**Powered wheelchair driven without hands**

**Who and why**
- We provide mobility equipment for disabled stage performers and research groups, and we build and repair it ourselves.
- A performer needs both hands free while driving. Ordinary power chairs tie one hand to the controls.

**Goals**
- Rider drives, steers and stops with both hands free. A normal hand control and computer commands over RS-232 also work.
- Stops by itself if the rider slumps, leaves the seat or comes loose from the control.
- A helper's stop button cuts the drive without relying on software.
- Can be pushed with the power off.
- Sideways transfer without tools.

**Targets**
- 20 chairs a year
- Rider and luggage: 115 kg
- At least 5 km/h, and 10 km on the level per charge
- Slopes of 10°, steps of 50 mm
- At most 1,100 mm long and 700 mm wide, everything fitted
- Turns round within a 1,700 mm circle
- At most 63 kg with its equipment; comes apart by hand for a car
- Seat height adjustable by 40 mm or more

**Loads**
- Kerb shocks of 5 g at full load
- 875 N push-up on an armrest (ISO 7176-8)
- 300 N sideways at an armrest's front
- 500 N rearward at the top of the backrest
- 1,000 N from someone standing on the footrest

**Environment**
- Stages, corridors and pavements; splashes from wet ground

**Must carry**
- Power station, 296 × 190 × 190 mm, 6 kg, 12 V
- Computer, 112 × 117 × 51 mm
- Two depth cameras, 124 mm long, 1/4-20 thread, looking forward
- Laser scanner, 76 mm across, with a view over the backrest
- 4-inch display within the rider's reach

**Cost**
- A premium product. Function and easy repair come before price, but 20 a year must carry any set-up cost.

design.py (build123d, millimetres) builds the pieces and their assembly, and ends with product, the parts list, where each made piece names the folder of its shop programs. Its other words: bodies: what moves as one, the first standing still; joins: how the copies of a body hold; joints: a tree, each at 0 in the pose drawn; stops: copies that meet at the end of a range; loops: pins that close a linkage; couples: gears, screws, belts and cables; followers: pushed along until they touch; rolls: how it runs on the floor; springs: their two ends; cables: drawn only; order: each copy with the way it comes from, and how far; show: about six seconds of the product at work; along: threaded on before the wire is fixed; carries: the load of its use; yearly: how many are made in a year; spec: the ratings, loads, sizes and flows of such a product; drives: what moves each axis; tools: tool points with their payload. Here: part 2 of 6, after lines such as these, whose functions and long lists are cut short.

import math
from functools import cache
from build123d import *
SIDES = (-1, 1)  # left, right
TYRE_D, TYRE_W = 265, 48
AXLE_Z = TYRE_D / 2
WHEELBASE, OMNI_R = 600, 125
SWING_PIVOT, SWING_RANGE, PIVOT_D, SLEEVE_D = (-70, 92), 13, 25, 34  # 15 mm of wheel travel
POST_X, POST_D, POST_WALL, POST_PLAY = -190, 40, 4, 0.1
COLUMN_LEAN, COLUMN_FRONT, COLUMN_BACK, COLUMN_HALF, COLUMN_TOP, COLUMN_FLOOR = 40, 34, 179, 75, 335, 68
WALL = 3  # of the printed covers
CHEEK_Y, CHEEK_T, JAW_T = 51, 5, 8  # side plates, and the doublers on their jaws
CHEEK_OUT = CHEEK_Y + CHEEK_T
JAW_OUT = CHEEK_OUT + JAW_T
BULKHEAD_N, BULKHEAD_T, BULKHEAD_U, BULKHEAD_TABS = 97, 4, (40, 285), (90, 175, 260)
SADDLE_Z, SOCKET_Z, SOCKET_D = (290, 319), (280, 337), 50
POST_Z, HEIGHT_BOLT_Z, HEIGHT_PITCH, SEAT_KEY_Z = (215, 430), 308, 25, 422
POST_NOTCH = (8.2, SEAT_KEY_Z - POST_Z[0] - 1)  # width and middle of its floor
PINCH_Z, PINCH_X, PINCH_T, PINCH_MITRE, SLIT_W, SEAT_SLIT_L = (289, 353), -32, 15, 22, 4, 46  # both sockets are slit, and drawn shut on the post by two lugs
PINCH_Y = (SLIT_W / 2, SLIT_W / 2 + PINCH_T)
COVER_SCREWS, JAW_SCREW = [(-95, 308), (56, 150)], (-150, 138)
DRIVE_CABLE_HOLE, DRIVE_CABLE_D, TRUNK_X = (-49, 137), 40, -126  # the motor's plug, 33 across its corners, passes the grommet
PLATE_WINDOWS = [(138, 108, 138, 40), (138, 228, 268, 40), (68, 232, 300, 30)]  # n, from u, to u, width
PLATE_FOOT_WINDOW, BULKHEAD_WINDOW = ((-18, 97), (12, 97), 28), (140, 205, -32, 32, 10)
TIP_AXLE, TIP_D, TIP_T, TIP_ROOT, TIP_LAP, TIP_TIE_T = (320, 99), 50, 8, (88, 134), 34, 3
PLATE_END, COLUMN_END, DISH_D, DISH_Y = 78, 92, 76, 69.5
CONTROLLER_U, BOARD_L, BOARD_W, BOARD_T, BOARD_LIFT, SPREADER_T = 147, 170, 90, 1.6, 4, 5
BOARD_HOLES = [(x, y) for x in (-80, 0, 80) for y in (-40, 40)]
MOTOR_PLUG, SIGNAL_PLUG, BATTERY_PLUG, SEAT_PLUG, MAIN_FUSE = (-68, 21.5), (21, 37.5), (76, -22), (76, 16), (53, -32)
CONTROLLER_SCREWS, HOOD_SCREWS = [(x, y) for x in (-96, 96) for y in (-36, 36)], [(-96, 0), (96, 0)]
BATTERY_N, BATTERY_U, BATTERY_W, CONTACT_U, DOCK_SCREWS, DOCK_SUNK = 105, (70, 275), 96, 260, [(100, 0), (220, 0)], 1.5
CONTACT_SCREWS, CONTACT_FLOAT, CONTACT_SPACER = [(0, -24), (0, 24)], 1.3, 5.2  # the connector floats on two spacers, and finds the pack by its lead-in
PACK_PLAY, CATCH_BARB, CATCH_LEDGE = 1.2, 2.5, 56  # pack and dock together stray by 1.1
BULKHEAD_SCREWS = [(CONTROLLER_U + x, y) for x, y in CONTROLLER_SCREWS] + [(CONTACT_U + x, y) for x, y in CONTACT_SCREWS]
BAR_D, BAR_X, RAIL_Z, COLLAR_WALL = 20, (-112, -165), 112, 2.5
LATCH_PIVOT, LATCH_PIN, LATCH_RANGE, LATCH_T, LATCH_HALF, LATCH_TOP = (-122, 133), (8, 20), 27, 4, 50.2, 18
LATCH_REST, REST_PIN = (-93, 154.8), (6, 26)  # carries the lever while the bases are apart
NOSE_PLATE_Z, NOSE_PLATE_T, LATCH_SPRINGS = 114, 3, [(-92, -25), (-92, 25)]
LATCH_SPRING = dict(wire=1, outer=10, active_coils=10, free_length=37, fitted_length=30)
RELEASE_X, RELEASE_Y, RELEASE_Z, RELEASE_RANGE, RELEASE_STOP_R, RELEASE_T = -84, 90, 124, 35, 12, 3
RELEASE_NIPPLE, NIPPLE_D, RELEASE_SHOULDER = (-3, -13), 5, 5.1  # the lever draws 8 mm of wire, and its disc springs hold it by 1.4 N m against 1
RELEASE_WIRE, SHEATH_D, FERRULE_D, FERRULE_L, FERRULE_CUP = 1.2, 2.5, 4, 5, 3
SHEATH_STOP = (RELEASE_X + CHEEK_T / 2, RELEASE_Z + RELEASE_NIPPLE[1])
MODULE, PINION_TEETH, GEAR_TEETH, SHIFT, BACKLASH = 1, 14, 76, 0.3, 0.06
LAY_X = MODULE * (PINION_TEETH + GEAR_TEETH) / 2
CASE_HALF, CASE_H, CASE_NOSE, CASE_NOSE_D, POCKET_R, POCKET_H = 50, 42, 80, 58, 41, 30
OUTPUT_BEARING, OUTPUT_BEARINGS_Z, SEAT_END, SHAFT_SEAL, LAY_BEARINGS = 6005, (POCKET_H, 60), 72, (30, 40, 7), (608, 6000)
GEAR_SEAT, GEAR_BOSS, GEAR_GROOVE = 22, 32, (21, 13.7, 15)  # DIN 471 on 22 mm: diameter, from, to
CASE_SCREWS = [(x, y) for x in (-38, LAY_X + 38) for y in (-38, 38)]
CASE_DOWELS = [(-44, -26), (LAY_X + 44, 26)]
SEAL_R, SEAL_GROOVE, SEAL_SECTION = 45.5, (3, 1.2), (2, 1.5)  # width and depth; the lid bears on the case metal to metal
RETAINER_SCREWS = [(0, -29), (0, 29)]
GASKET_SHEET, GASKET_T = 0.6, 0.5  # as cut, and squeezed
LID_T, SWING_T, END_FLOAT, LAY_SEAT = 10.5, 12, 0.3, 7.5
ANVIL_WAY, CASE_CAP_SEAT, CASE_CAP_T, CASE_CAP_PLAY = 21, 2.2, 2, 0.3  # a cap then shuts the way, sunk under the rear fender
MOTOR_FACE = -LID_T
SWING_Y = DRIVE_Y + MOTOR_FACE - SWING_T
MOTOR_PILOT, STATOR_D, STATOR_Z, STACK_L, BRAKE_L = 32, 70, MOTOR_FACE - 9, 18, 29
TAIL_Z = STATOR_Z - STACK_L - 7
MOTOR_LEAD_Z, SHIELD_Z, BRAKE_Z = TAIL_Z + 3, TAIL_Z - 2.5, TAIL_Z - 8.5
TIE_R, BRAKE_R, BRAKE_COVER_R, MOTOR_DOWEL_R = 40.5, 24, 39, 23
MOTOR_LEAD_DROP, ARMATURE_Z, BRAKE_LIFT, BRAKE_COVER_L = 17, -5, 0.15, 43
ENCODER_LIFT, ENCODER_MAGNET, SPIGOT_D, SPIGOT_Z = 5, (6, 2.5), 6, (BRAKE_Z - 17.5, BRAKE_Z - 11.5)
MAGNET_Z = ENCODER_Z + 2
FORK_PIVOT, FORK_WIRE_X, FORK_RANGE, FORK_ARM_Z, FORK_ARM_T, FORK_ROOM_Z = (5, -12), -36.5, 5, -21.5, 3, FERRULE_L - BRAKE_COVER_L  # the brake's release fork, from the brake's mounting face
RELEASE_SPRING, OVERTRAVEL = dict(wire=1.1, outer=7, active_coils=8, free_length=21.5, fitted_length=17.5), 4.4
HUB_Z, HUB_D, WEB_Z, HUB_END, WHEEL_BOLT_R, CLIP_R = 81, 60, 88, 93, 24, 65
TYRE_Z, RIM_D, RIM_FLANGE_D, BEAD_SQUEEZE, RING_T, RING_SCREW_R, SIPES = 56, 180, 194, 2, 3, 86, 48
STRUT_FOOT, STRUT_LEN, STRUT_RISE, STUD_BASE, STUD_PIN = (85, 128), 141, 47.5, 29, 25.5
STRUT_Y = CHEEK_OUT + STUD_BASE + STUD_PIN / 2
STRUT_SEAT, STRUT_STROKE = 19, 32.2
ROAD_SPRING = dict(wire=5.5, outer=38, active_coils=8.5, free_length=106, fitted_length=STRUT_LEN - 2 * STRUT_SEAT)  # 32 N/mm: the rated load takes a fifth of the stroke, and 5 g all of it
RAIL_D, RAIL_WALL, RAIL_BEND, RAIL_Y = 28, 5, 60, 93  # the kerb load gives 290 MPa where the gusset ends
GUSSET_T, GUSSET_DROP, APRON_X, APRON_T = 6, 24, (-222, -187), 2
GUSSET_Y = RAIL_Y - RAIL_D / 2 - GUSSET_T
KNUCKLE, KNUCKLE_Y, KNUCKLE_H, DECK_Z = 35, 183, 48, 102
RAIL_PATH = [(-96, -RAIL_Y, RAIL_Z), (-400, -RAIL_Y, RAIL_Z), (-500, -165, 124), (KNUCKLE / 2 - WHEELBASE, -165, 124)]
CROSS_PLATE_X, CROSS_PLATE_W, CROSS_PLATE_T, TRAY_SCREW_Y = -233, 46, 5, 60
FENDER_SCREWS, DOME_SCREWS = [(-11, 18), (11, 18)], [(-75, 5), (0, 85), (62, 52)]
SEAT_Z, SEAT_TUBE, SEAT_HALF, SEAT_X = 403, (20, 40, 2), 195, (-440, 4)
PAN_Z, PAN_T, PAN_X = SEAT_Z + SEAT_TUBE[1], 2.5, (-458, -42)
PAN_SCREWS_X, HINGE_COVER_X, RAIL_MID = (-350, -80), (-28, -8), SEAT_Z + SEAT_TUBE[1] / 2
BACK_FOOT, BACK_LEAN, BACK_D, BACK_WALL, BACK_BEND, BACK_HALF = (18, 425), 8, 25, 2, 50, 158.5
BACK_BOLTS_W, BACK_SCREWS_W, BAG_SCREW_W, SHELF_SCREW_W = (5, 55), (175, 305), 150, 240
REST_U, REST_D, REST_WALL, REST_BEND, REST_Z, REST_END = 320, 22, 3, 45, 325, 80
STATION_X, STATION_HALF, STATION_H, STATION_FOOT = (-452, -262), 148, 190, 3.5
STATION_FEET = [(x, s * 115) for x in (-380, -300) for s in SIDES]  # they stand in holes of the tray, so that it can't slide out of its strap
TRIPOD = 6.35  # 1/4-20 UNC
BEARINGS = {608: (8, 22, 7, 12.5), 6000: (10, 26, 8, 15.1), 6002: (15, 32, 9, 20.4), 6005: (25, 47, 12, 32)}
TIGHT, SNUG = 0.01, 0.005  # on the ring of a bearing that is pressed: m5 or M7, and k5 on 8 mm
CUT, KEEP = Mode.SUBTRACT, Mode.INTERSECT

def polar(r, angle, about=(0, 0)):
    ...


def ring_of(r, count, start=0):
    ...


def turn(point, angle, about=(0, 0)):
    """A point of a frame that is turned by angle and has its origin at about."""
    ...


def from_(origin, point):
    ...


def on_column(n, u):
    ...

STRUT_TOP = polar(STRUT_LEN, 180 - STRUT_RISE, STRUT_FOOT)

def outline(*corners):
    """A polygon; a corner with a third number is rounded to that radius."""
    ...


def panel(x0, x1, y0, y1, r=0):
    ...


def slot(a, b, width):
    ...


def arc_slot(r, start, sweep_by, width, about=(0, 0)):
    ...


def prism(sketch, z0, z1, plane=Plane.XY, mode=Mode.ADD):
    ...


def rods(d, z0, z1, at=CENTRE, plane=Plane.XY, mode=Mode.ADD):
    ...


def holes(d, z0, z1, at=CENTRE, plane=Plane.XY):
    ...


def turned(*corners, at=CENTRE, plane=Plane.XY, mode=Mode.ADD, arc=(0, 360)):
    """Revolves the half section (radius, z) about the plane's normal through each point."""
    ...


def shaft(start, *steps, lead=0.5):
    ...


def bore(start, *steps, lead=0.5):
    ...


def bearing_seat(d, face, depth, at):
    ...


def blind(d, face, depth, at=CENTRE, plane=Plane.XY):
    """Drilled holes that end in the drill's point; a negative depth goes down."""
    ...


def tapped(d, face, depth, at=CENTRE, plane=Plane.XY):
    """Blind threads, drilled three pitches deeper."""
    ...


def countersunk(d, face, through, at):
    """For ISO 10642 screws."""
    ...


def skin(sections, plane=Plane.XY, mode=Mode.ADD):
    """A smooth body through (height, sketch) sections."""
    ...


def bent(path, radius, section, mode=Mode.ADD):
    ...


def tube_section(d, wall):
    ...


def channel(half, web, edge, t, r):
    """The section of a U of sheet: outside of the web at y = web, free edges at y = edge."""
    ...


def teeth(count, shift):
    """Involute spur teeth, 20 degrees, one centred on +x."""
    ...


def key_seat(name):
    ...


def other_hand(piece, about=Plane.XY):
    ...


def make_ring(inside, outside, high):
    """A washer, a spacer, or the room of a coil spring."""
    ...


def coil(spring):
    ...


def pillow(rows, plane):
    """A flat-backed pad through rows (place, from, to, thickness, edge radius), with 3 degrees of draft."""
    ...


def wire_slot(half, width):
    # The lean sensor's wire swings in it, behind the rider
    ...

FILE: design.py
@cache
def make_back_pad():
    """Lies on its back: x runs up the back frame."""
    half = [(180, 160, 396, 30, 14), (172, 145, 410, 52, 22), (150, 137, 417, 62, 26), (105, 135, 419, 53, 24), (52, 135, 420, 46, 22)]
    with BuildPart() as pad:
        pillow([(-r[0], *r[1:]) for r in half] + [(0, 135, 420, 44, 22)] + half[::-1], Plane.XZ)
        prism(outline((-179, -5), (179, -5), (175, 80), (-175, 80)), 100, 450, Plane.YZ, KEEP)
        turned((0, 0), (5.5, 0), (5, 4), (0, 4), at=[(w, s * BACK_HALF) for w in BACK_SCREWS_W for s in SIDES], mode=CUT)
        skin([(0, wire_slot(28, 16)), (60, wire_slot(58, 28))], mode=CUT)
    return pad.part


@cache
def make_arm_pad():
    """Its flat underside lies at the height of the tube's axis."""
    rows = [(-66, 15, 15, 7), (-54, 19, 19, 8), (-30, 20, 21, 9), (10, 20, 21, 9), (52, 20, 21, 9), (76, 19, 19, 8), (88, 15, 15, 7)]
    with BuildPart() as pad:
        pillow([(x, -half, half, high, r) for x, half, high, r in rows], Plane.YZ)
        prism(outline((-65, -5), (87, -5), (85, 30), (-63, 30)), -30, 30, Plane.XZ, KEEP)
        holes(REST_D + 0.1, -70, 90, plane=Plane.YZ)
    return pad.part


@cache
def make_left_hinge_cover():
    """z = 0 on the seat rail's outer face."""
    shape = lambda t: outline((t - 40, 397 + t, 10 - t), (38 - t, 397 + t, 34 - t), (40 - t, 478, 50 - t), (26 - t, 514 - t, 20 - t), (t - 40, 506 - t, 14 - t))
    screws = [(x, RAIL_MID) for x in HINGE_COVER_X]
    with BuildPart() as cover:
        prism(shape(0), -17, 9)
        fillet(cover.edges().group_by(Axis.Z)[-1], 6)
        prism(shape(WALL), -17, 5, mode=CUT)
        prism(panel(-45, -30, SEAT_Z - 0.5, PAN_Z + 0.5), -17, 0.5, mode=CUT)
        rods(14, 0, 6, screws)
        holes(9, 5, 9, screws)
        holes(4.6, 0, 5, screws)
    return cover.part


@cache
def make_right_hinge_cover():
    return other_hand(make_left_hinge_cover())


# ======== Bought units that show

STATION_PANEL = (-397, -293, 9, 179)


def sunk_screws(points, face, d):
    """Screw heads in their wells, in the case of a bought unit."""
    holes(d, -2.5, 0, points, face)
    rods(d - 1.5, -2.5, -0.8, points, face)
    holes(d / 3, -2, 0, points, face)


@cache
def make_power_station():
    """Lies on its back, with its folded handle forward; z = 0 on the tray."""
    (x0, x1), half, top = STATION_X, STATION_HALF, STATION_H
    with BuildPart() as station:
        prism(panel(-half, half, 0, top, 14), x0, x1, Plane.YZ)
        fillet(station.edges().group_by(Axis.X)[0] + station.edges().group_by(Axis.X)[-1], 10)
        with BuildPart(mode=CUT):  # gap between the handle and the lid
            prism(panel(12 - half, half - 12, 12, top - 12, 10), x0, x0 + 8, Plane.YZ)
            prism(panel(14 - half, half - 14, 14, top - 14, 8), x0, x0 + 8, Plane.YZ, CUT)
        for s in SIDES:
            prism(panel(s * (half - 13), s * (half + 1), 93, 95), x0, x0 + 22, Plane.YZ, CUT)  # the handle's hinges
            prism(panel(x0 + 21, x0 + 23, 93, top), s * (half - 3), s * half, Plane.XZ, CUT)
            prism(panel(*STATION_PANEL, 14), s * (half - 3), s * half, Plane.XZ, CUT)
            prism(panel(STATION_PANEL[0] - 3, STATION_PANEL[1] + 3, STATION_PANEL[2] + 20, STATION_PANEL[3] - 20), s * (half - 3), s * (half - 1.5), Plane.XZ, CUT)
        prism(panel(-102, 102, 21, 25), x0, x0 + 1.5, Plane.YZ, CUT)  # lamp strip
        prism(panel(-19, 19, 158, 171, 2), x0, x0 + 0.6, Plane.YZ, CUT)
        sunk_screws([(s * (half - 25), z) for s in SIDES for z in (25, top - 25)], Plane((x0, 0, 0), x_dir=(0, -1, 0), z_dir=(-1, 0, 0)), 8)
        rods(18, -STATION_FOOT, 0, STATION_FEET)
    return station.part


@cache
def make_station_vent():
    x0, x1, y0, y1 = STATION_PANEL
    with BuildPart() as vent:
        prism(panel(x0, x1, (y0 - y1) / 2, (y1 - y0) / 2, 14), -3, 1.5)
        chamfer(vent.edges().group_by(Axis.Z)[-1], 1.4)
        prism(panel(x0 - 3, x1 + 3, (y0 - y1) / 2 + 20, (y1 - y0) / 2 - 20), -3, -1.5)  # tongues in the case
        with BuildSketch(Plane.XY.offset(1.5)):
            with Locations((x0 + 32, 0)):
                with GridLocations(12, 7, 3, 14):
                    Rectangle(9.5, 3)
        extrude(amount=-4.5, mode=CUT)
        sunk_screws([(x, s * 58) for x in (x0 + 9, x1 - 9) for s in SIDES], Plane.XY.offset(1.5), 6)
    return vent.part


@cache
def make_depth_camera():
    """Stands upright and looks along -x; z = 0 is the side with the tripod thread."""
    with BuildPart() as camera:
        prism(slot((-47.5, 14.5), (47.5, 14.5), 29), -13, 13, Plane.YZ)
        fillet(camera.edges().group_by(Axis.X)[-1], 4)
        prism(slot((-47.5, 14.5), (47.5, 14.5), 22), -13, -11, Plane.YZ, CUT)
        holes(TRIPOD, 0, 8)
    return camera.part


@cache
def make_camera_window():
    with BuildPart() as window:
        prism(slot((-47.5, 14.5), (47.5, 14.5), 22), -12.6, -11, Plane.YZ)
        holes(9, -12.6, -12.2, [(y, 14.5) for y in (-47.5, -12, 12, 47.5)], Plane.YZ)
    return window.part


@cache
def make_bag():
    """Drawn in the back frame's coordinates, with two webbing tabs to hang by."""
    side = [(15, 128, 8), (100, 137, 40), (166, 106, 30), (196, 48, 30), (170, -24, 25), (116, -35, 20), (44, 8, 20), (30, 70, 20)]
    shape = lambda f: outline(*[(100 + (v - 100) * f, 55 + (w - 55) * f, r * f) for v, w, r in side])
    rows = [(-200, 0.72), (-190, 0.9), (-160, 0.985), (-80, 0.99), (0, 0.985), (80, 0.99), (160, 0.985), (190, 0.9), (200, 0.72)]
    with BuildPart() as bag:
        loft([(Plane.XZ.offset(y) * shape(f)).face() for y, f in rows], ruled=True)
        for s in SIDES:
            for a, b in (((62, 98), (140, 4)), ((100, 104), (158, 44)), ((60, 46), (112, 4))):  # seams and zip of the side pocket
                prism(slot(a, b, 4), s * 199, s * 202, Plane.XZ)
            prism(outline((BACK_D / 2, BAG_SCREW_W + 12), (BACK_D / 2, 122), (30, 118), (30, 124), (BACK_D / 2 + 2, 128), (BACK_D / 2 + 2, BAG_SCREW_W + 12)), s * (BACK_HALF - 12), s * (BACK_HALF + 12), Plane.XZ)
        loft([(Plane.XZ.offset(y * 0.99) * shape(f - 0.025)).face() for y, f in rows], ruled=True, mode=CUT)
        prism(panel(128, 131, -140, 140), 100, 140, mode=CUT)  # main zip
        holes(4.6, 0, 20, [(s * BACK_HALF, BAG_SCREW_W) for s in SIDES], Plane.YZ)
    return bag.part


# ======== Rear frame, MIG welded

def jawed_plate(t):
    """The jaws lie over and under both bars, so that they carry the front base whether the chair stands or is lifted."""
    relief = 0.4
    low, high = RAIL_Z - BAR_D / 2, RAIL_Z + BAR_D / 2
    prism(outline((-174, high), (-177, high + 2), (-177, 140, 8), (-93, 179, 12), (-215, 325, 2), (-55, 325, 8), (PLATE_END, 166, 20), (PLATE_END, 72, 14),
                  (-112, 72, 40), (-177, 88, 5), (-177, low - 3), (-172, low - relief), (-140, low - relief), (-130, low), (-120, low), (-120, high)), 0, t)
    prism(slot((-140, RAIL_Z + relief / 2), (BAR_X[0], RAIL_Z + relief / 2), BAR_D + relief), 0, t, mode=CUT)
    for d, point in ((PIVOT_D, SWING_PIVOT), (LATCH_PIN[0], LATCH_PIVOT), (REST_PIN[0], LATCH_REST), (FERRULE_D, SHEATH_STOP)):  # made in line after welding
        holes(d, 0, t, [point])


@cache
def make_side_plate():
    with BuildPart() as plate:
        jawed_plate(CHEEK_T)
        for n, u0, u1, width in PLATE_WINDOWS:
            prism(slot(on_column(n, u0), on_column(n, u1), width), 0, CHEEK_T, mode=CUT)
        prism(slot(*PLATE_FOOT_WINDOW), 0, CHEEK_T, mode=CUT)
        for u in BULKHEAD_TABS:  # plug welded from outside
            prism(outline(*[on_column(BULKHEAD_N + n, u + du) for n, du in ((-0.2, -15.3), (BULKHEAD_T + 0.2, -15.3), (BULKHEAD_T + 0.2, 15.3), (-0.2, 15.3))]), 0, CHEEK_T, mode=CUT)
        holes(12.2, 0, CHEEK_T, [STRUT_TOP])
        holes(9, 0, CHEEK_T, [(POST_X, HEIGHT_BOLT_Z)])
        holes(DRIVE_CABLE_D, 0, CHEEK_T, [DRIVE_CABLE_HOLE])
        holes(5, 0, CHEEK_T, COVER_SCREWS)
    return plate.part


@cache
def make_jaw_doubler():
    """Welded all round onto the side plate, from the upper jaw to behind the pivot shaft. The kerb load gives 330 MPa at most, at the latch pin's hole."""
    with BuildPart() as doubler:
        jawed_plate(JAW_T)
        prism(outline((-180, RAIL_Z), (-180, 193), (-88, 193, 15), (-58, 165, 15), (-46, 100, 20), (-54, 70), (-126, 70), (-126, RAIL_Z)), 0, JAW_T, mode=KEEP)
        holes(DRIVE_CABLE_D + 10, 0, JAW_T, [DRIVE_CABLE_HOLE])
        holes(5, 0, JAW_T, [JAW_SCREW])
    return doubler.part


def contact_window():
    return panel(CONTACT_U - 8.5, CONTACT_U + 8.5, -16.5, 16.5, 2)


@cache
def make_bulkhead():
    """x runs up the column, z toward the battery."""
    with BuildPart() as plate:
        prism(panel(*BULKHEAD_U, -CHEEK_Y, CHEEK_Y), 0, BULKHEAD_T)
        for u in BULKHEAD_TABS:
            prism(panel(u - 15, u + 15, -CHEEK_Y - 3, CHEEK_Y + 3), 0, BULKHEAD_T)
        prism(contact_window(), 0, BULKHEAD_T, mode=CUT)
        prism(panel(*BULKHEAD_WINDOW), 0, BULKHEAD_T, mode=CUT)  # clear of the bridges, whose heat the plate takes
        holes(4, 0, BULKHEAD_T, BULKHEAD_SCREWS + DOCK_SCREWS)
    return plate.part


@cache
def make_socket_saddle():
    with BuildPart() as plate:
        prism(panel(0, 45, -CHEEK_Y, CHEEK_Y), 0, CHEEK_T)
        holes(SOCKET_D + 0.1, 0, CHEEK_T)
    return plate.part


@cache
def make_post_socket():
    high = SOCKET_Z[1] - SOCKET_Z[0]
    with BuildPart() as socket:
        shaft(0, (SOCKET_D, high), lead=1)
        bore(0, (POST_D, high), lead=1)
        prism(panel(-SOCKET_D, 0, -SLIT_W / 2, SLIT_W / 2), 0, high, mode=CUT)
        holes(8.2, -30, 30, [(0, HEIGHT_BOLT_Z - SOCKET_Z[0])], Plane.XZ)
    return socket.part


def lug_foot(y):
    """Where the lug's mitred end, which is a tangent of the socket, lies along x."""
    mitre = math.radians(PINCH_MITRE)
    return (y * math.sin(mitre) - SOCKET_D / 2) / math.cos(mitre)


def pinch_lug(hole):
    """Square bar beside a socket's slit, about the post's axis."""
    y0, y1 = PINCH_Y
    with BuildPart() as lug:
        prism(outline((PINCH_X - 9, y0), (lug_foot(y0), y0), (lug_foot(y1), y1), (PINCH_X - 9, y1)), -PINCH_T / 2, PINCH_T / 2)
        holes(hole, -y1, 0, [(PINCH_X, 0)], Plane.XZ)
    return lug.part


@cache
def make_plain_lug():
    return pinch_lug(8.5)


@cache
def make_tapped_lug():
    return pinch_lug(8)


PIVOT_HALF, PIVOT_PLAY = SWING_Y + SWING_T + 2, 0.05


@cache
def make_pivot_shaft():
    """Tempered and ground, and set in the side plates with retaining compound. A kerb's 3 kN at one wheel give 340 MPa, half its yield."""
    with BuildPart() as bar:
        rods(PIVOT_D - PIVOT_PLAY, -PIVOT_HALF, PIVOT_HALF)
        for s in SIDES:
            tapped(8, s * PIVOT_HALF, -s * 17)
    return bar.part


def strut_stud(base):
    end = base + STUD_PIN
    with BuildPart() as stud:
        shaft(-CHEEK_T, (12, 0), (20, base), (11.85, end))
        tapped(6, end, -13)
    return stud.part


@cache
def make_spring_stud():
    return strut_stud(STUD_BASE)


@cache
def make_swing_stud():
    return strut_stud(SWING_Y - STRUT_Y - STUD_PIN / 2)


@cache
def make_nose_plate():
    with BuildPart() as plate:
        prism(panel(-101, -83, -CHEEK_Y, CHEEK_Y), 0, NOSE_PLATE_T)
        holes(4, 0, NOSE_PLATE_T, LATCH_SPRINGS)
    return plate.part


@cache
def make_release_tab():
    with BuildPart() as tab:
        prism(outline((JAW_OUT - RELEASE_Y, -9), (20, -9, 4), (20, 12, 6), (JAW_OUT - RELEASE_Y, 12)), 0, CHEEK_T)
        holes(5, 0, CHEEK_T)
        holes(4, 0, CHEEK_T, [(RELEASE_STOP_R, 0)])
    return tab.part


@cache
def make_release_lever():
    with BuildPart() as lever:
        prism(outline((-9, -19, 5), (2, -19, 5), (8, -13, 4), (25, -13, 4), (30, -5, 3), (68, -5, 2), (68, 5, 2), (30, 5, 4), (26, 10, 4), (-9, 10, 6)), 0, RELEASE_T)
        holes(7.3, 0, RELEASE_T)
        prism(arc_slot(RELEASE_STOP_R, 0.5 - RELEASE_RANGE, RELEASE_RANGE - 1, 4.2), 0, RELEASE_T, mode=CUT)
        holes(NIPPLE_D, 0, RELEASE_T, [RELEASE_NIPPLE])
    return lever.part


NIPPLE_EYE = RELEASE_X - RELEASE_T - SHEATH_STOP[0]


@cache
def make_release_nipple():
    """The wire is drawn taut through its eye and clamped by the set screw: that sets its length, at the build and later."""
    with BuildPart() as nipple:
        shaft(NIPPLE_EYE - 3, (NIPPLE_D - 0.1, -RELEASE_T), (NIPPLE_D + 0.08, 0), (7, 1.2), lead=0.2)
        holes(RELEASE_WIRE + 0.4, -NIPPLE_D, NIPPLE_D, [(0, NIPPLE_EYE + 0.2)], Plane.XZ)
        holes(3, NIPPLE_EYE, 1.2)
    return nipple.part


@cache
def make_set_screw(d, length):
    """ISO 4026; its socket end lies on z = 0."""
    with BuildPart() as screw:
        shaft(-length, (d, 0), lead=0.1 * d)
        with BuildSketch():
            RegularPolygon(d / 4, 6, major_radius=False)
        extrude(amount=-2, mode=CUT)
    return screw.part


@cache
def make_sheath_bush():
    """The sheath bears on the floor of its cup, and its collar on the wall."""
    with BuildPart() as bush:
        shaft(-0.8, (5.5, 0), (FERRULE_D + 0.08, FERRULE_L), lead=0.2)
        holes(SHEATH_D + 0.1, -1, FERRULE_CUP)
        holes(RELEASE_WIRE + 0.3, FERRULE_CUP, FERRULE_L)
    return bush.part


@cache
def make_release_grip():
    with BuildPart() as grip:
        prism(outline((33, -7), (74, -7, 6), (74, 7, 6), (33, 7)), -2, RELEASE_T + 2)
        fillet(grip.edges().group_by(Axis.Z)[0] + grip.edges().group_by(Axis.Z)[-1], 1)
        prism(panel(33, 68, -5.1, 5.1), -0.1, RELEASE_T + 0.1, mode=CUT)
    return grip.part


@cache
def make_latch_lever():
    """A channel round its pivot. Its hooks reach 14 past the bar's middle and take only the pull along the jaws, which doesn't open them: they are concentric with the pivot."""
    bar = from_(LATCH_PIVOT, (BAR_X[1], RAIL_Z))
    reach, rest, swing = math.hypot(*bar) + BAR_D / 2 + 0.6, bar[1] + BAR_D / 2, math.radians(LATCH_RANGE)
    tail = 38
    heel = (NOSE_PLATE_Z + NOSE_PLATE_T - LATCH_PIVOT[1] + tail * math.sin(swing)) / math.cos(swing)
    with BuildPart() as lever:
        prism(channel(LATCH_HALF, LATCH_TOP, -35, LATCH_T, LATCH_T + 1), -84, tail, Plane.YZ)
        prism(outline((-84, 20), (-84, 3), (-53, -36), *[polar(reach, angle) for angle in range(216, 195, -5)], (-math.sqrt(reach ** 2 - rest ** 2), rest), (-30, rest), (-14, -8.5), (0, -8.5), (tail, heel), (tail, 20)),
              -60, 60, Plane.XZ, KEEP)
        prism(panel(-56, 14, -36, 36, 4), 10, 20, mode=CUT)
        holes(8.2, -60, 60, plane=Plane.XZ)
    return lever.part


def make_latch_spring():
    return coil(LATCH_SPRING)


@cache
def make_seat_post():
    high = POST_Z[1] - POST_Z[0]
    with BuildPart() as post:
        prism(tube_section(POST_D - POST_PLAY, POST_WALL - POST_PLAY / 2), 0, high)
        holes(8.2, -25, 25, [(0, HEIGHT_BOLT_Z - POST_Z[0] - k * HEIGHT_PITCH) for k in range(3)], Plane.XZ)
        prism(slot((0, POST_NOTCH[1]), (0, high), POST_NOTCH[0]), -25, 25, Plane.XZ, CUT)  # the seat's cross pin drops in here
    return post.part


@cache
def make_tip_bracket():
    """Laps the side plate and is welded all round it. 3 kN on the one roller give 257 MPa."""
    (x, z), (low, high) = TIP_AXLE, TIP_ROOT
    with BuildPart() as bracket:
        prism(outline((PLATE_END - TIP_LAP, low, 4), (COLUMN_END + 2, low), (x + 9, z - 9, 8), (x + 9, z + 8, 8), (COLUMN_END + 2, high), (PLATE_END - TIP_LAP, high, 4)), 0, TIP_T)
        holes(8, 0, TIP_T, [TIP_AXLE])
    return bracket.part


@cache
def make_tip_tie():
    """Stays the two brackets, and shuts the column cover's slot between them."""
    with BuildPart() as tie:
        prism(panel(-CHEEK_OUT, CHEEK_OUT, *TIP_ROOT), -TIP_TIE_T, 0)
    return tie.part


@cache
def make_tip_roller():
    with BuildPart() as roller:
        turned((0, 0), (TIP_D / 2, 0, 5), (TIP_D / 2, 19.6, 5), (0, 19.6))
        holes(10.1, 0, 19.6)
    return roller.part


# ======== Battery bay and controller

@cache
def make_battery_dock():
    """The catch ends in a thumb tab, level with the pack's face; about 10 N push it clear."""
    (u0, u1), half, floor = BATTERY_U, BATTERY_W / 2, BATTERY_N - BULKHEAD_N - BULKHEAD_T
    arm, barb, ledge, top = u1 + PACK_PLAY, u1 - CATCH_BARB, floor + CATCH_LEDGE, floor + COLUMN_BACK - BATTERY_N
    with BuildPart() as dock:
        prism(panel(u0 - 8, arm + 4, -half - 2.6, half + 2.6, 3), 0, 32)
        prism(panel(u0, arm + 5, -half - 0.6, half + 0.6), floor, 32, mode=CUT)
        prism(outline((arm, floor), (arm + 4, floor), (arm + 3.5, top, 1), (arm, top, 1), (arm, ledge + 11), (barb, ledge + 2), (barb, ledge), (arm, ledge)), -15, 15, Plane.XZ)  # catch
        prism(contact_window(), 0, floor, mode=CUT)
        countersunk(4, floor - DOCK_SUNK, floor, DOCK_SCREWS)
        holes(9, floor - DOCK_SUNK, floor, DOCK_SCREWS)
        holes(6, 0, 2, BULKHEAD_SCREWS)
    return dock.part


@cache
def make_battery():
    (u0, u1), half, deep = BATTERY_U, BATTERY_W / 2, COLUMN_BACK - BATTERY_N
    with BuildPart() as pack:
        prism(panel(u0, u1, -half, half, 6), 0, deep)
        fillet(pack.edges().group_by(Axis.Z)[-1], 4)
        prism(panel(u1 - 21, u1 + 6, -17, 17, 5), CATCH_LEDGE, deep, mode=CUT)  # ledge for the catch, and room for a thumb
        prism(panel(u1 - 58, u1 - 28, -38, 38, 8), deep - 22, deep, mode=CUT)  # hand hold
        prism(panel(CONTACT_U - 7.1, CONTACT_U + 7.1, -15.1, 15.1, 2), 0, 10, mode=CUT)
    return pack.part


@cache
def make_battery_connector():
    with BuildPart() as connector:
        prism(panel(-7, 7, -31, 31, 3), -5, 0)
        prism(panel(-7, 7, -15, 15, 2), 0, BATTERY_N - BULKHEAD_N + 10)
        chamfer(connector.edges().group_by(Axis.Z)[-1], 1.8)
        holes(6 + 2 * CONTACT_FLOAT, -5, 0, CONTACT_SCREWS)
    return connector.part


SPREADER = (-103, 103, -50, 50)
PAD_FIELD = (-58, -30, -38, 38)


@cache
def make_heat_spreader():
    with BuildPart() as plate:
        prism(panel(*SPREADER, 5), 0, SPREADER_T)
        holes(3, 0, SPREADER_T, BOARD_HOLES + HOOD_SCREWS)
        holes(4.5, 0, SPREADER_T, CONTROLLER_SCREWS)
    return plate.part


@cache
def make_thermal_pad():
    with BuildPart() as pad:
        prism(panel(*PAD_FIELD, 2), 0, BOARD_LIFT + 1)  # the board squeezes it by a fifth; 0.6 K/W
    return pad.part


@cache
def make_controller_board():
    with BuildPart() as board:
        prism(panel(-BOARD_L / 2, BOARD_L / 2, -BOARD_W / 2, BOARD_W / 2), 0, BOARD_T)
        holes(3.2, 0, BOARD_T, BOARD_HOLES)
        holes(2.4, 0, BOARD_T, [MAIN_FUSE])  # for the holder's peg
    return board.part


FOAM_SHEET, FOAM_T = 4, 2.8  # as cut, and squeezed
RELAY_H, FUSE_H, HOOD_ROOM, HOOD_WALL = 25.2, 22, 27, 2  # above the board
SOCKETS = [(u, s * v, *half) for (u, v), half in ((MOTOR_PLUG, (8, 17.5)), (SIGNAL_PLUG, (11.5, 5))) for s in SIDES] + [(*BATTERY_PLUG, 4.5, 8.5), (*SEAT_PLUG, 5, 14.5)]


def hood(grown):
    """Over the tall parts of the board; it draws in beside the two signal sockets."""
    half = [(-15 - grown, 38 + grown), (-1 + grown, 38 + grown), (-1 + grown, 20 + grown), (41 - grown, 20 + grown), (41 - grown, 41 + grown), (64 + grown, 41 + grown)]
    return outline(*[(x, y, 2) for x, y in half], *[(x, -y, 2) for x, y in half[::-1]])


def socket_windows(grown, z0, z1):
    for u, v, long, wide in SOCKETS:
        prism(panel(u - long - grown, u + long + grown, v - wide - grown, v + wide + grown, 0.5), z0, z1, mode=CUT)


@cache
def make_controller_cover():
    """Its deck lies close over the board, so that every socket stands out of it and is plugged from outside."""
    x, y, board = BOARD_L / 2 + 1.5, BOARD_W / 2 + 1.5, BOARD_LIFT + BOARD_T - GASKET_T
    with BuildPart() as cover:
        prism(hood(HOOD_WALL), 0, board + HOOD_ROOM + HOOD_WALL)
        chamfer(cover.edges().group_by(Axis.Z)[-1], 1)
        prism(panel(-x - 2.5, x + 2.5, -y - 2.5, y + 2.5, 5), 0, board + FOAM_T + HOOD_WALL)
        prism(panel(*SPREADER, 5), 0, 3.5)
        prism(panel(-x, x, -y, y, 2.5), 0, board + FOAM_T, mode=CUT)
        prism(hood(0), 0, board + HOOD_ROOM, mode=CUT)
        socket_windows(0.3, board, board + FOAM_T + HOOD_WALL)
        holes(4.5, 0, 4, CONTROLLER_SCREWS)
        holes(3.4, 0, 4, HOOD_SCREWS)
    return cover.part


@cache
def make_plug_seal():
    """Closed-cell foam round the feet of the sockets, squeezed between the board and the cover's deck."""
    half = [(-57.5, 41.5), (-7, 41.5), (0, 34), (4, 29), (36, 29), (36, 41.5), (68, 41.5)]
    with BuildPart() as seal:
        prism(panel(-BOARD_L / 2, BOARD_L / 2, -BOARD_W / 2 - 1, BOARD_W / 2 + 1, 3), 0, FOAM_SHEET)
        prism(outline(*half, *[(x, -y) for x, y in half[::-1]]), 0, FOAM_SHEET, mode=CUT)
        socket_windows(0, 0, FOAM_SHEET)
        holes(6, 0, FOAM_SHEET, BOARD_HOLES)
    return seal.part


@cache
def make_controller_gasket():
    with BuildPart() as gasket:
        prism(panel(*SPREADER, 5), 0, GASKET_SHEET)
        prism(panel(-BOARD_L / 2 - 1.5, BOARD_L / 2 + 1.5, -BOARD_W / 2 - 1.5, BOARD_W / 2 + 1.5, 2.5), 0, GASKET_SHEET, mode=CUT)
        holes(4.5, 0, GASKET_SHEET, CONTROLLER_SCREWS)
        holes(3.4, 0, GASKET_SHEET, HOOD_SCREWS)
    return gasket.part


# ======== Drive unit

LAY = [(LAY_X, 0)]
LAY_BORE, LAY_DEPTH = BEARINGS[LAY_BEARINGS[1]][1:3]
MOTOR_BOLTS = [polar(TIE_R, angle) for angle in (60, 120, 240, 300)]
BRAKE_SCREWS, BRAKE_COVER_SCREWS = ring_of(BRAKE_R, 3), ring_of(BRAKE_COVER_R, 2, 90)
WHEEL_BOLTS, THERMISTOR_WAY = ring_of(WHEEL_BOLT_R, 6, 30), polar(30, 30)


def case_outline():
    return panel(-CASE_HALF, LAY_X + CASE_HALF, -CASE_HALF, CASE_HALF, 14)


def gear_room(r=POCKET_R):
    return slot((0, 0), LAY[0], 2 * r)


def seal_track(width):
    with BuildSketch() as sketch:
        add(gear_room(SEAL_R + width / 2))
        add(gear_room(SEAL_R - width / 2), mode=CUT)
    return sketch.sketch


@cache
def make_gear_case():
    with BuildPart() as case:
        prism(case_outline(), 0, CASE_H)
        rods(CASE_NOSE_D, CASE_H, CASE_NOSE)
        prism(gear_room(), 0, POCKET_H, mode=CUT)
        prism(seal_track(SEAL_GROOVE[0]), 0, SEAL_GROOVE[1], mode=CUT)
        bore(POCKET_H, (BEARINGS[OUTPUT_BEARING][1], SEAT_END), (SHAFT_SEAL[1], CASE_NOSE), lead=0.3)
        bearing_seat(LAY_BORE, POCKET_H, LAY_DEPTH, LAY)
        holes(ANVIL_WAY, POCKET_H, CASE_H, LAY)
        bearing_seat(LAY_BORE, CASE_H, -CASE_CAP_SEAT, LAY)  # for the cap
        tapped(3, POCKET_H, 6, RETAINER_SCREWS)
        tapped(6, 0, 15, CASE_SCREWS)
        tapped(6, CASE_H, -14, CASE_SCREWS)
        blind(4, 0, 7, CASE_DOWELS)
    return case.part


@cache
def make_case_cap():
    """Bedded in grease-proof epoxy on the shoulder of its recess and round its rim."""
    with BuildPart() as cap:
        rods(LAY_BORE - CASE_CAP_PLAY, 0, CASE_CAP_T)
    return cap.part


@cache
def make_gear_lid():
    """z = 0 on the face that meets the case."""
    with BuildPart() as lid:
        prism(case_outline(), -LID_T, 0)
        bore(-LID_T, (MOTOR_PILOT, 0), lead=0.3)
        bearing_seat(22, 0, -LAY_SEAT - END_FLOAT, LAY)
        holes(18, -LAY_SEAT - 1.5, 0, LAY)
        holes(6.6, -LID_T, 0, CASE_SCREWS)
        holes(4.03, -LID_T, 0, CASE_DOWELS)
        holes(4, -LID_T, 0, MOTOR_BOLTS)
        blind(3, -LID_T, 6.5, [(-MOTOR_DOWEL_R, 0)])
    return lid.part


@cache
def make_case_gasket():
    """Lies in the case's groove, where the lid squeezes it by a fifth."""
    with BuildPart() as gasket:
        prism(seal_track(SEAL_SECTION[0]), -SEAL_SECTION[1], 0)
    return gasket.part


@cache
def make_bearing_retainer():
    with BuildPart() as plate:
        prism(slot((0, -8), (0, 8), 55), 0, 3)
        holes(41, 0, 3)
        countersunk(3, 3, 3, RETAINER_SCREWS)
    return plate.part


MOTOR_PINION, LAY_PINION, FIRST_GEAR, OUTPUT_GEAR = (1, 11), (11.5, 26.5), (2, 10), (12, 26)


@cache
def make_motor_shaft():
    with BuildPart() as part:
        shaft(SPIGOT_Z[0], (SPIGOT_D, SPIGOT_Z[1]), (8 + SNUG, TAIL_Z), (10 + TIGHT, -4), (11.8, MOTOR_PINION[1]), lead=0.3)
        prism(teeth(PINION_TEETH, SHIFT), *MOTOR_PINION)
        key_seat("Brake key")
    return part.part

@cache
def make_layshaft():
    with BuildPart() as part:
        shaft(-LAY_SEAT, (8 + SNUG, -0.5), (10.04, FIRST_GEAR[1]), (11.8, POCKET_H), (10 + TIGHT, POCKET_H + LAY_DEPTH), lead=0.3)
        prism(teeth(PINION_TEETH, SHIFT), *LAY_PINION)
    return part.part


@cache
def make_first_gear():
    with BuildPart() as gear:
        prism(teeth(GEAR_TEETH, -SHIFT), *FIRST_GEAR)
        bore(FIRST_GEAR[0], (10, FIRST_GEAR[1]), lead=0.3)
        holes(18, *FIRST_GEAR, ring_of(23, 6, 30))
    return gear.part


KEYWAY = dict(type="keyway", w=6, to=13.8)  # DIN 6885 on 22 mm
KEYWAY_R = 0.5  # in the hardened gear
OUTPUT_SEATS = (GEAR_SEAT + 0.05, BEARINGS[OUTPUT_BEARING][0] + TIGHT, SHAFT_SEAL[0])  # gear, bearings, seal


@cache
def make_output_gear():
    """Its press fit holds 200 N m without the key; its boss bears on the inner bearing."""
    with BuildPart() as gear:
        prism(teeth(GEAR_TEETH, -SHIFT), *OUTPUT_GEAR)
        r, (back, face), floor = GEAR_BOSS / 2, OUTPUT_GEAR, GEAR_GROOVE[2]
        turned((0, face - 1), (r + 3.8, face - 1), (r + 3.8, face), (r + 3, face, 0.5), (r + 3, POCKET_H - 1), (r, POCKET_H), (0, POCKET_H))
        turned((0, back), (r + 0.5, back), (r, back + 0.5), (r, floor, 0.5), (0, floor), mode=CUT)  # for the circlip
        bore(floor, (GEAR_SEAT, POCKET_H))
        prism(panel(0, KEYWAY["to"], -KEYWAY["w"] / 2, KEYWAY["w"] / 2, KEYWAY_R), OUTPUT_GEAR[0], POCKET_H, mode=CUT)
        holes(12, *OUTPUT_GEAR, ring_of(26, 8, 22.5))
    return gear.part


@cache
def make_output_shaft():
    """One piece with the wheel's flange, whose six bolts hold 170 N m by friction. It is pressed into its bearings from outside."""
    groove, z0, z1 = GEAR_GROOVE
    with BuildPart() as part:
        shaft(OUTPUT_GEAR[0], *zip(OUTPUT_SEATS, (POCKET_H + 0.2, SEAT_END, HUB_Z)), (HUB_D, WEB_Z), (31.95, HUB_END), lead=0.3)
        prism(tube_section(groove + 4, 2), z0, z1, mode=CUT)
        blind(16, HUB_END, -50)
        holes(6, HUB_Z, WEB_Z, WHEEL_BOLTS)
        key_seat("Gear key")
    return part.part


@cache
def make_output_spacer():
    """Between the inner rings."""
    d, _, width, shoulder = BEARINGS[OUTPUT_BEARING]
    with BuildPart() as spacer:
        shaft(OUTPUT_BEARINGS_Z[0] + width, (shoulder - 2, OUTPUT_BEARINGS_Z[1]), lead=0.3)
        bore(OUTPUT_BEARINGS_Z[0] + width, (d + 0.1, OUTPUT_BEARINGS_Z[1]), lead=0.3)
    return spacer.part


@cache
def make_shaft_seal():
    lip, rim, wide = SHAFT_SEAL[0] / 2, SHAFT_SEAL[1] / 2, SHAFT_SEAL[2]
    with BuildPart() as seal:
        turned((rim, 0), (rim, wide), (lip + 1, wide), (lip + 1, 5), (lip, 2), (lip + 1.6, 0.3), (lip + 2.4, 1), (lip + 2, 5), (rim - 1.5, 5), (rim - 1.5, 0))
    return seal.part


@cache
def make_motor_housing():
    with BuildPart() as housing:
        shaft(SHIELD_Z, (76, MOTOR_FACE), (MOTOR_PILOT - 0.03, -2))
        bore(SHIELD_Z, (STATOR_D + 0.05, STATOR_Z), (67.5, MOTOR_FACE - 3), (26, -4), (21, -2), lead=0.3)
        holes(8, -40, -30, [(0, MOTOR_LEAD_Z)], Plane.YZ)
        holes(3.2, MOTOR_FACE - 3.5, MOTOR_FACE, [polar(MOTOR_DOWEL_R, 180 + s * MOTOR_LEAD_DROP) for s in SIDES])  # for the dowel, one for each hand
    return housing.part


@cache
def make_end_shield():
    """Of steel, with hard electroless nickel: the brake disc rubs on its outer face."""
    with BuildPart() as shield:
        shaft(BRAKE_Z, (89, SHIELD_Z), (STATOR_D, TAIL_Z))
        bore(BRAKE_Z, (18, TAIL_Z - 7 - END_FLOAT), (22, TAIL_Z), lead=0.3)
        holes(4.3, BRAKE_Z, TAIL_Z, MOTOR_BOLTS + [THERMISTOR_WAY])
        holes(3, BRAKE_Z, TAIL_Z, BRAKE_SCREWS + BRAKE_COVER_SCREWS)
    return shield.part


@cache
def make_rotor_hub():
    with BuildPart() as hub:
        shaft(STATOR_Z - STACK_L - 2, (39.96, STATOR_Z + 2), (44, STATOR_Z + 4), (14, -12), lead=0.3)
        bore(STATOR_Z - STACK_L - 2, (9.98, -12), lead=0.3)
    return hub.part


@cache
def make_stator():
    """The stack's seating face lies on z = 0; the leads leave at -z."""
    end = -STACK_L
    with BuildPart() as stator:
        turned((25.5, 0), (26.8, 0), (26.8, 5, 1.5), (33, 5, 1.5), (33, 0), (35, 0), (35, end), (33, end), (33, end - 5, 1.5), (30, end - 5), (30, end - 6), (26.8, end - 6), (26.8, end), (25.5, end))
        with BuildSketch(Plane.XY.offset(1.5)):
            with PolarLocations(30, 18):
                Rectangle(9, 1)
        extrude(amount=4, mode=CUT)
    return stator.part


@cache
def make_rotor():
    with BuildPart() as rotor:
        prism(tube_section(49.8, 4.9), -STACK_L - 2, 2)
        with BuildSketch(Plane.XY.offset(-STACK_L - 2)):
            with PolarLocations(24.9, 20):
                Rectangle(5, 0.5)
        extrude(amount=STACK_L + 4, mode=CUT)
    return rotor.part


@cache
def make_brake_body():
    """Its mounting face lies on z = 0, as for the other parts of the brake."""
    with BuildPart() as body:
        turned((7.5, ARMATURE_Z - 3 - BRAKE_LIFT), (28, ARMATURE_Z - 3 - BRAKE_LIFT), (28, -BRAKE_L, 0.6), (7.5, -BRAKE_L))
        rods(5.5, -9, 0, BRAKE_SCREWS)
        holes(3.2, -BRAKE_L, 0, BRAKE_SCREWS)
        for s in SIDES:
            holes(4, s * 22, s * 30, [FORK_PIVOT], Plane.XZ)
    return body.part


@cache
def make_brake_fork():
    """The brake's hand release. The wire tilts it on its trunnions, and after 0.3 of free play its two toes draw the armature off the disc, with a leverage of 8."""
    toe_d = 3
    lifted = from_(FORK_PIVOT, (0, ARMATURE_Z - BRAKE_LIFT + toe_d / 2))
    with BuildPart() as fork:
        prism(tube_section(63, 2.5), -16, 0)
        prism(outline((-32, -15), (9, -16), (9, -8), (4, -0.7), (-2, -0.7), (-8, -9), (-32, -9)), -32, 32, Plane.XZ, KEEP)
        prism(panel(-32, -29.6, -4, 4), FORK_ARM_Z, FORK_PIVOT[1])
        prism(outline((FORK_WIRE_X - 4, -4, 3.5), (-29.6, -4), (-29.6, 4), (FORK_WIRE_X - 4, 4, 3.5)), FORK_ARM_Z - FORK_ARM_T, FORK_ARM_Z)
        holes(3.4, FORK_ARM_Z - FORK_ARM_T, FORK_ARM_Z, [(FORK_WIRE_X, 0)])
        for s in SIDES:
            rods(3.94, s * 23, s * 30, [FORK_PIVOT], Plane.XZ)
            rods(toe_d, s * 24, s * 30, [turn(lifted, -FORK_RANGE, FORK_PIVOT)], Plane.XZ)
    return fork.part


WIRE_END_L, WIRE_STUD_L = 5, 23.5


@cache
def make_wire_end():
    """Swaged on the release wire. Its stud passes fork and spring, and its sleeve, whose face is z = 0, lifts off the fork once the brake is free."""
    with BuildPart() as end:
        shaft(-WIRE_END_L, (5, 0), (3, WIRE_STUD_L), lead=0.2)
        holes(RELEASE_WIRE, -WIRE_END_L, -0.5)
    return end.part


def make_release_spring():
    return coil(RELEASE_SPRING)


@cache
def make_brake_armature():
    with BuildPart() as plate:
        prism(tube_section(55, 20), ARMATURE_Z - 3, ARMATURE_Z)
        holes(5.7, ARMATURE_Z - 3, ARMATURE_Z, BRAKE_SCREWS)
    return plate.part


@cache
def make_brake_disc():
    with BuildPart() as disc:
        turned((4.01, 0), (20.2, 0), (20.2, -5), (7, -5), (7, -10), (4.01, -10))
        prism(panel(0, 5, -1, 1), -10, 0, mode=CUT)
    return disc.part


@cache
def make_encoder():
    """The side with the chip lies on z = 0."""
    with BuildPart() as encoder:
        rods(56, -BOARD_T, 0)
        prism(panel(-2.5, 2.5, -2.5, 2.5), 0, 1)
        prism(panel(-18, -12, -6, 6), -5, -BOARD_T)
        holes(3.2, -BOARD_T, 0, BRAKE_SCREWS)
    return encoder.part


@cache
def make_magnet(d, high):
    with BuildPart() as magnet:
        rods(d, 0, high)
    return magnet.part


@cache
def make_magnet_holder():
    """Bonded on the shaft's spigot, with a pocket that centres the magnet; the brake disc passes over it."""
    d, high = ENCODER_MAGNET
    with BuildPart() as holder:
        rods(7.9, MAGNET_Z, SPIGOT_Z[1])
        bore(MAGNET_Z, (d + 0.05, MAGNET_Z + high), (5, SPIGOT_Z[0] - 0.5), (SPIGOT_D + 0.04, SPIGOT_Z[1]), lead=0.3)
    return holder.part


BRAKE_COVER_WALL = 2.3
BRAKE_PORT = Plane((*polar(35, 150), -25), x_dir=(0, 0, 1), z_dir=(*polar(1, 150), 0))


def brake_room(wall=0, ears=False):
    """Round the brake, with a nose over its fork."""
    with BuildSketch() as sketch:
        Circle(32.5 + wall)
        add(slot((0, 0), (FORK_WIRE_X + 0.5, 0), 11 + 2 * wall))
        if ears:
            add(slot(*BRAKE_COVER_SCREWS, 9))
    return sketch.sketch


@cache
def make_brake_cover():
    """Closed all round: a gasket under its rim, a grommet on the lead and a ferrule on the release wire."""
    with BuildPart() as cover:
        prism(brake_room(BRAKE_COVER_WALL), -BRAKE_COVER_L, 0)
        chamfer(cover.edges().group_by(Axis.Z)[0], 1.5)
        prism(brake_room(BRAKE_COVER_WALL, ears=True), -4, 0)
        turned((0, 2.5 - BRAKE_COVER_L), (32.5, 2.5 - BRAKE_COVER_L, 2), (32.5, 0), (0, 0), mode=CUT)
        prism(brake_room(), FORK_ROOM_Z, 0, mode=CUT)
        split(bisect_by=Plane.XY.offset(-GASKET_T), keep=Keep.BOTTOM)
        rods(13, -WALL, 0, plane=BRAKE_PORT)
        holes(9, -WALL, 0, plane=BRAKE_PORT)
        holes(FERRULE_D, -BRAKE_COVER_L, FORK_ROOM_Z, [(FORK_WIRE_X, 0)])
        holes(3.4, -4, 0, BRAKE_COVER_SCREWS)
    return cover.part


@cache
def make_brake_gasket():
    with BuildPart() as gasket:
        prism(brake_room(BRAKE_COVER_WALL + 0.5, ears=True), -GASKET_SHEET, 0)
        prism(brake_room(), -GASKET_SHEET, 0, mode=CUT)
        holes(3.4, -GASKET_SHEET, 0, BRAKE_COVER_SCREWS)
    return gasket.part


@cache
def make_lead_sleeve():
    """Seals the motor's lead in the housing's wall, whose outside lies on z = 0."""
    with BuildPart() as sleeve:
        shaft(-2.8, (7.95, 0), (10, 2), lead=0.2)
        holes(6.5, -3, 2)
    return sleeve.part


RIM_Z, RING_SCREWS = TYRE_Z + BEAD_SQUEEZE, ring_of(RING_SCREW_R, 9, 10)


@cache
def make_rim():
    edge = TYRE_Z + TYRE_W
    with BuildPart() as rim:
        shaft(RIM_Z, (RIM_D, edge - 4), (RIM_FLANGE_D, edge))
        bore(RIM_Z, (RIM_D - 16, WEB_Z), (32, WEB_Z + 5), (RIM_D - 6, edge))
        holes(6.6, WEB_Z, WEB_Z + 5, WHEEL_BOLTS)
        holes(12, WEB_Z, WEB_Z + 5, ring_of(CLIP_R, 3))
        tapped(4, RIM_Z, 11, RING_SCREWS)
    return rim.part


@cache
def make_rim_ring():
    """The rim's inner flange. It clamps the tyre against the outer one, and its lugs sink into the side wall and drive it."""
    with BuildPart() as ring:
        prism(tube_section(RIM_D + 26, 22), -RING_T, 0)
        holes(16, -RING_T, 0, ring_of(RIM_D / 2 + 14, 18))
        holes(4.5, -RING_T, 0, RING_SCREWS)
    return ring.part


# ======== Suspension

ARM_EYE, ARM_STUD = from_((0, AXLE_Z), SWING_PIVOT), from_((0, AXLE_Z), STRUT_FOOT)
BUSH_FLANGE, BUSH_SEAT = 1.5, PIVOT_D + 3
SLEEVE_L = SWING_Y + SWING_T - JAW_OUT - BUSH_FLANGE
SLEEVE_END_D, SLEEVE_END_L = 36, 20  # the sleeve's wall is thicker where it is welded in
MOTOR_WAY_D, SWING_WINDOW_X, SWING_WINDOW_R = 91, 70, 8  # the motor's hole runs on to the rear as a window, where the gear case stiffens the plate


@cache
def make_swing_plate():
    """The wheel stands outboard of the plate, and bends it between the sleeve and the motor."""
    r = MOTOR_WAY_D / 2
    with BuildPart() as plate:
        prism(outline((-95, -66, 20), (100, -56, 16), (100, 52, 18), (0, 58, 60), (-52, 52, 20), (-58, -16, 12), (-95, -18, 20)), 0, SWING_T)
        prism(outline((-r, -r, r), (SWING_WINDOW_X, -r, SWING_WINDOW_R), (SWING_WINDOW_X, r, SWING_WINDOW_R), (-r, r, r)), 0, SWING_T, mode=CUT)
        holes(SLEEVE_END_D + 0.2, 0, SWING_T, [ARM_EYE])
        holes(12.2, 0, SWING_T, [ARM_STUD])
        holes(6.6, 0, SWING_T, CASE_SCREWS)
    return plate.part


@cache
def make_swing_sleeve():
    with BuildPart() as sleeve:
        shaft(0, (SLEEVE_D, SLEEVE_L - SLEEVE_END_L), (SLEEVE_END_D, SLEEVE_L))
        bore(0, (BUSH_SEAT, SLEEVE_L))  # reamed after welding
    return sleeve.part


@cache
def make_flanged_bush():
    """ISO 3547; the flange's outer face lies on z = 0."""
    r = PIVOT_D / 2
    with BuildPart() as bush:
        turned((r + 0.4, 0), (r + 5, 0), (r + 5, -BUSH_FLANGE), (BUSH_SEAT / 2, -BUSH_FLANGE), (BUSH_SEAT / 2, -21), (r + 1, -21.5), (r, -21.5), (r, -0.4))
    return bush.part


STRUT_EYE, ROD_L, BUMP_L, HEAD_L, PISTON_L, EYE_SEAT = 25, 58, 10, 32, 7, 14


@cache
def make_strut_barrel():
    """The damper's body; z runs up the strut from its eye. Its oil, seal, bushes and rebound buffer are not drawn."""
    top = STRUT_LEN - HEAD_L - BUMP_L - STRUT_STROKE
    with BuildPart() as barrel:
        shaft(-12, (STRUT_EYE, STRUT_SEAT - 5), (39, STRUT_SEAT), (STRUT_EYE, top), lead=1)
        holes(20, 8, STRUT_LEN - HEAD_L - ROD_L)
        holes(10, 8, top)
        holes(12, -15, 15, plane=Plane.XZ)
    return barrel.part


@cache
def make_strut_rod():
    """The damper's rod and piston; the rod's shoulder lies on z = 0."""
    with BuildPart() as rod:
        shaft(-13, (8, 0), (9.94, ROD_L), (19.9, ROD_L + PISTON_L), lead=0.3)
        for s in SIDES:  # spanner flats
            prism(panel(s * 4, s * 6, -5, 5), 2, 8, mode=CUT)
    return rod.part


@cache
def make_strut_head():
    with BuildPart() as head:
        shaft(-HEAD_L, (STRUT_EYE, -STRUT_SEAT), (39, 5 - STRUT_SEAT), (STRUT_EYE, 12), lead=1)
        tapped(8, -HEAD_L, 16)
        holes(EYE_SEAT, -15, 15, plane=Plane.XZ)
    return head.part


def make_bump_stop():
    return make_ring(9.6, 23, BUMP_L)


def make_road_spring():
    return coil(ROAD_SPRING)


# ======== Front frame, MIG welded

@cache
def make_left_rail():
    with BuildPart() as rail:
        bent(RAIL_PATH, RAIL_BEND, tube_section(RAIL_D, RAIL_WALL))
        holes(BAR_D, 70, 120, [(BAR_X[0], RAIL_Z)], Plane.XZ)  # at its end, where nothing bends it
    return rail.part


@cache
def make_right_rail():
    return other_hand(make_left_rail(), Plane.XZ)


@cache
def make_rail_gusset():
    """Welded along the rail's inner side, above and below. It carries the latch bar, so that the rail is whole where it is bent most."""
    (rear, latch), front, top, low = BAR_X, CROSS_PLATE_X - CROSS_PLATE_W / 2, RAIL_Z + RAIL_D / 2, RAIL_Z - GUSSET_DROP
    with BuildPart() as gusset:
        prism(outline((front, top), (front, RAIL_Z - 8, 4), (latch - 20, low, 40), (latch + 15, low, 40), (rear + 14, RAIL_Z - 13, 12), (rear + 14, top, 12)), 0, GUSSET_T)
        holes(BAR_D + 0.1, 0, GUSSET_T, [(x, RAIL_Z) for x in BAR_X])
    return gusset.part


@cache
def make_apron():
    """Lies low between the rails, from the cross plate to the latch."""
    with BuildPart() as apron:
        prism(panel(*APRON_X, -GUSSET_Y, GUSSET_Y), 0, APRON_T)
    return apron.part


BAR_HALF = (RAIL_Y + 32, GUSSET_Y + GUSSET_T - 1)  # the latch bar is plug welded in the gussets


@cache
def make_rear_bar():
    with BuildPart() as bar:
        rods(BAR_D, -BAR_HALF[0], BAR_HALF[0])
    return bar.part


@cache
def make_latch_bar():
    with BuildPart() as bar:
        rods(BAR_D, -BAR_HALF[1], BAR_HALF[1])
    return bar.part


@cache
def make_bar_collar():
    """Stiffens a bar between gusset and jaw, and centres the front base."""
    with BuildPart() as collar:
        prism(tube_section(BAR_D + 2 * COLLAR_WALL, COLLAR_WALL), JAW_OUT + 0.5, GUSSET_Y)
    return collar.part


@cache
def make_bar_cap():
    with BuildPart() as cap:
        turned((0, 0), (BAR_D / 2 - 0.05, 0), (BAR_D / 2 - 0.05, -12), (BAR_D / 2 + 1.5, -12), (BAR_D / 2 + 1.5, 3, 2), (0, 3))
    return cap.part


@cache
def make_cross_plate():
    with BuildPart() as plate:
        prism(panel(-CROSS_PLATE_W / 2, CROSS_PLATE_W / 2, -RAIL_Y - 2, RAIL_Y + 2, 3), 0, CROSS_PLATE_T)
        holes(5, 0, CROSS_PLATE_T, [(0, s * TRAY_SCREW_Y) for s in SIDES])
    return plate.part


@cache
def make_knuckle():
    """Its origin lies on the wheel's axis, in its outer face."""
    with BuildPart() as block:
        prism(panel(-KNUCKLE / 2, KNUCKLE / 2, DECK_Z - OMNI_R, DECK_Z - OMNI_R + KNUCKLE_H), -KNUCKLE, 0)
        tapped(12, 0, -22)
        blind(12.5, 0, -4)
        tapped(5, 0, -11, FENDER_SCREWS)
    return block.part
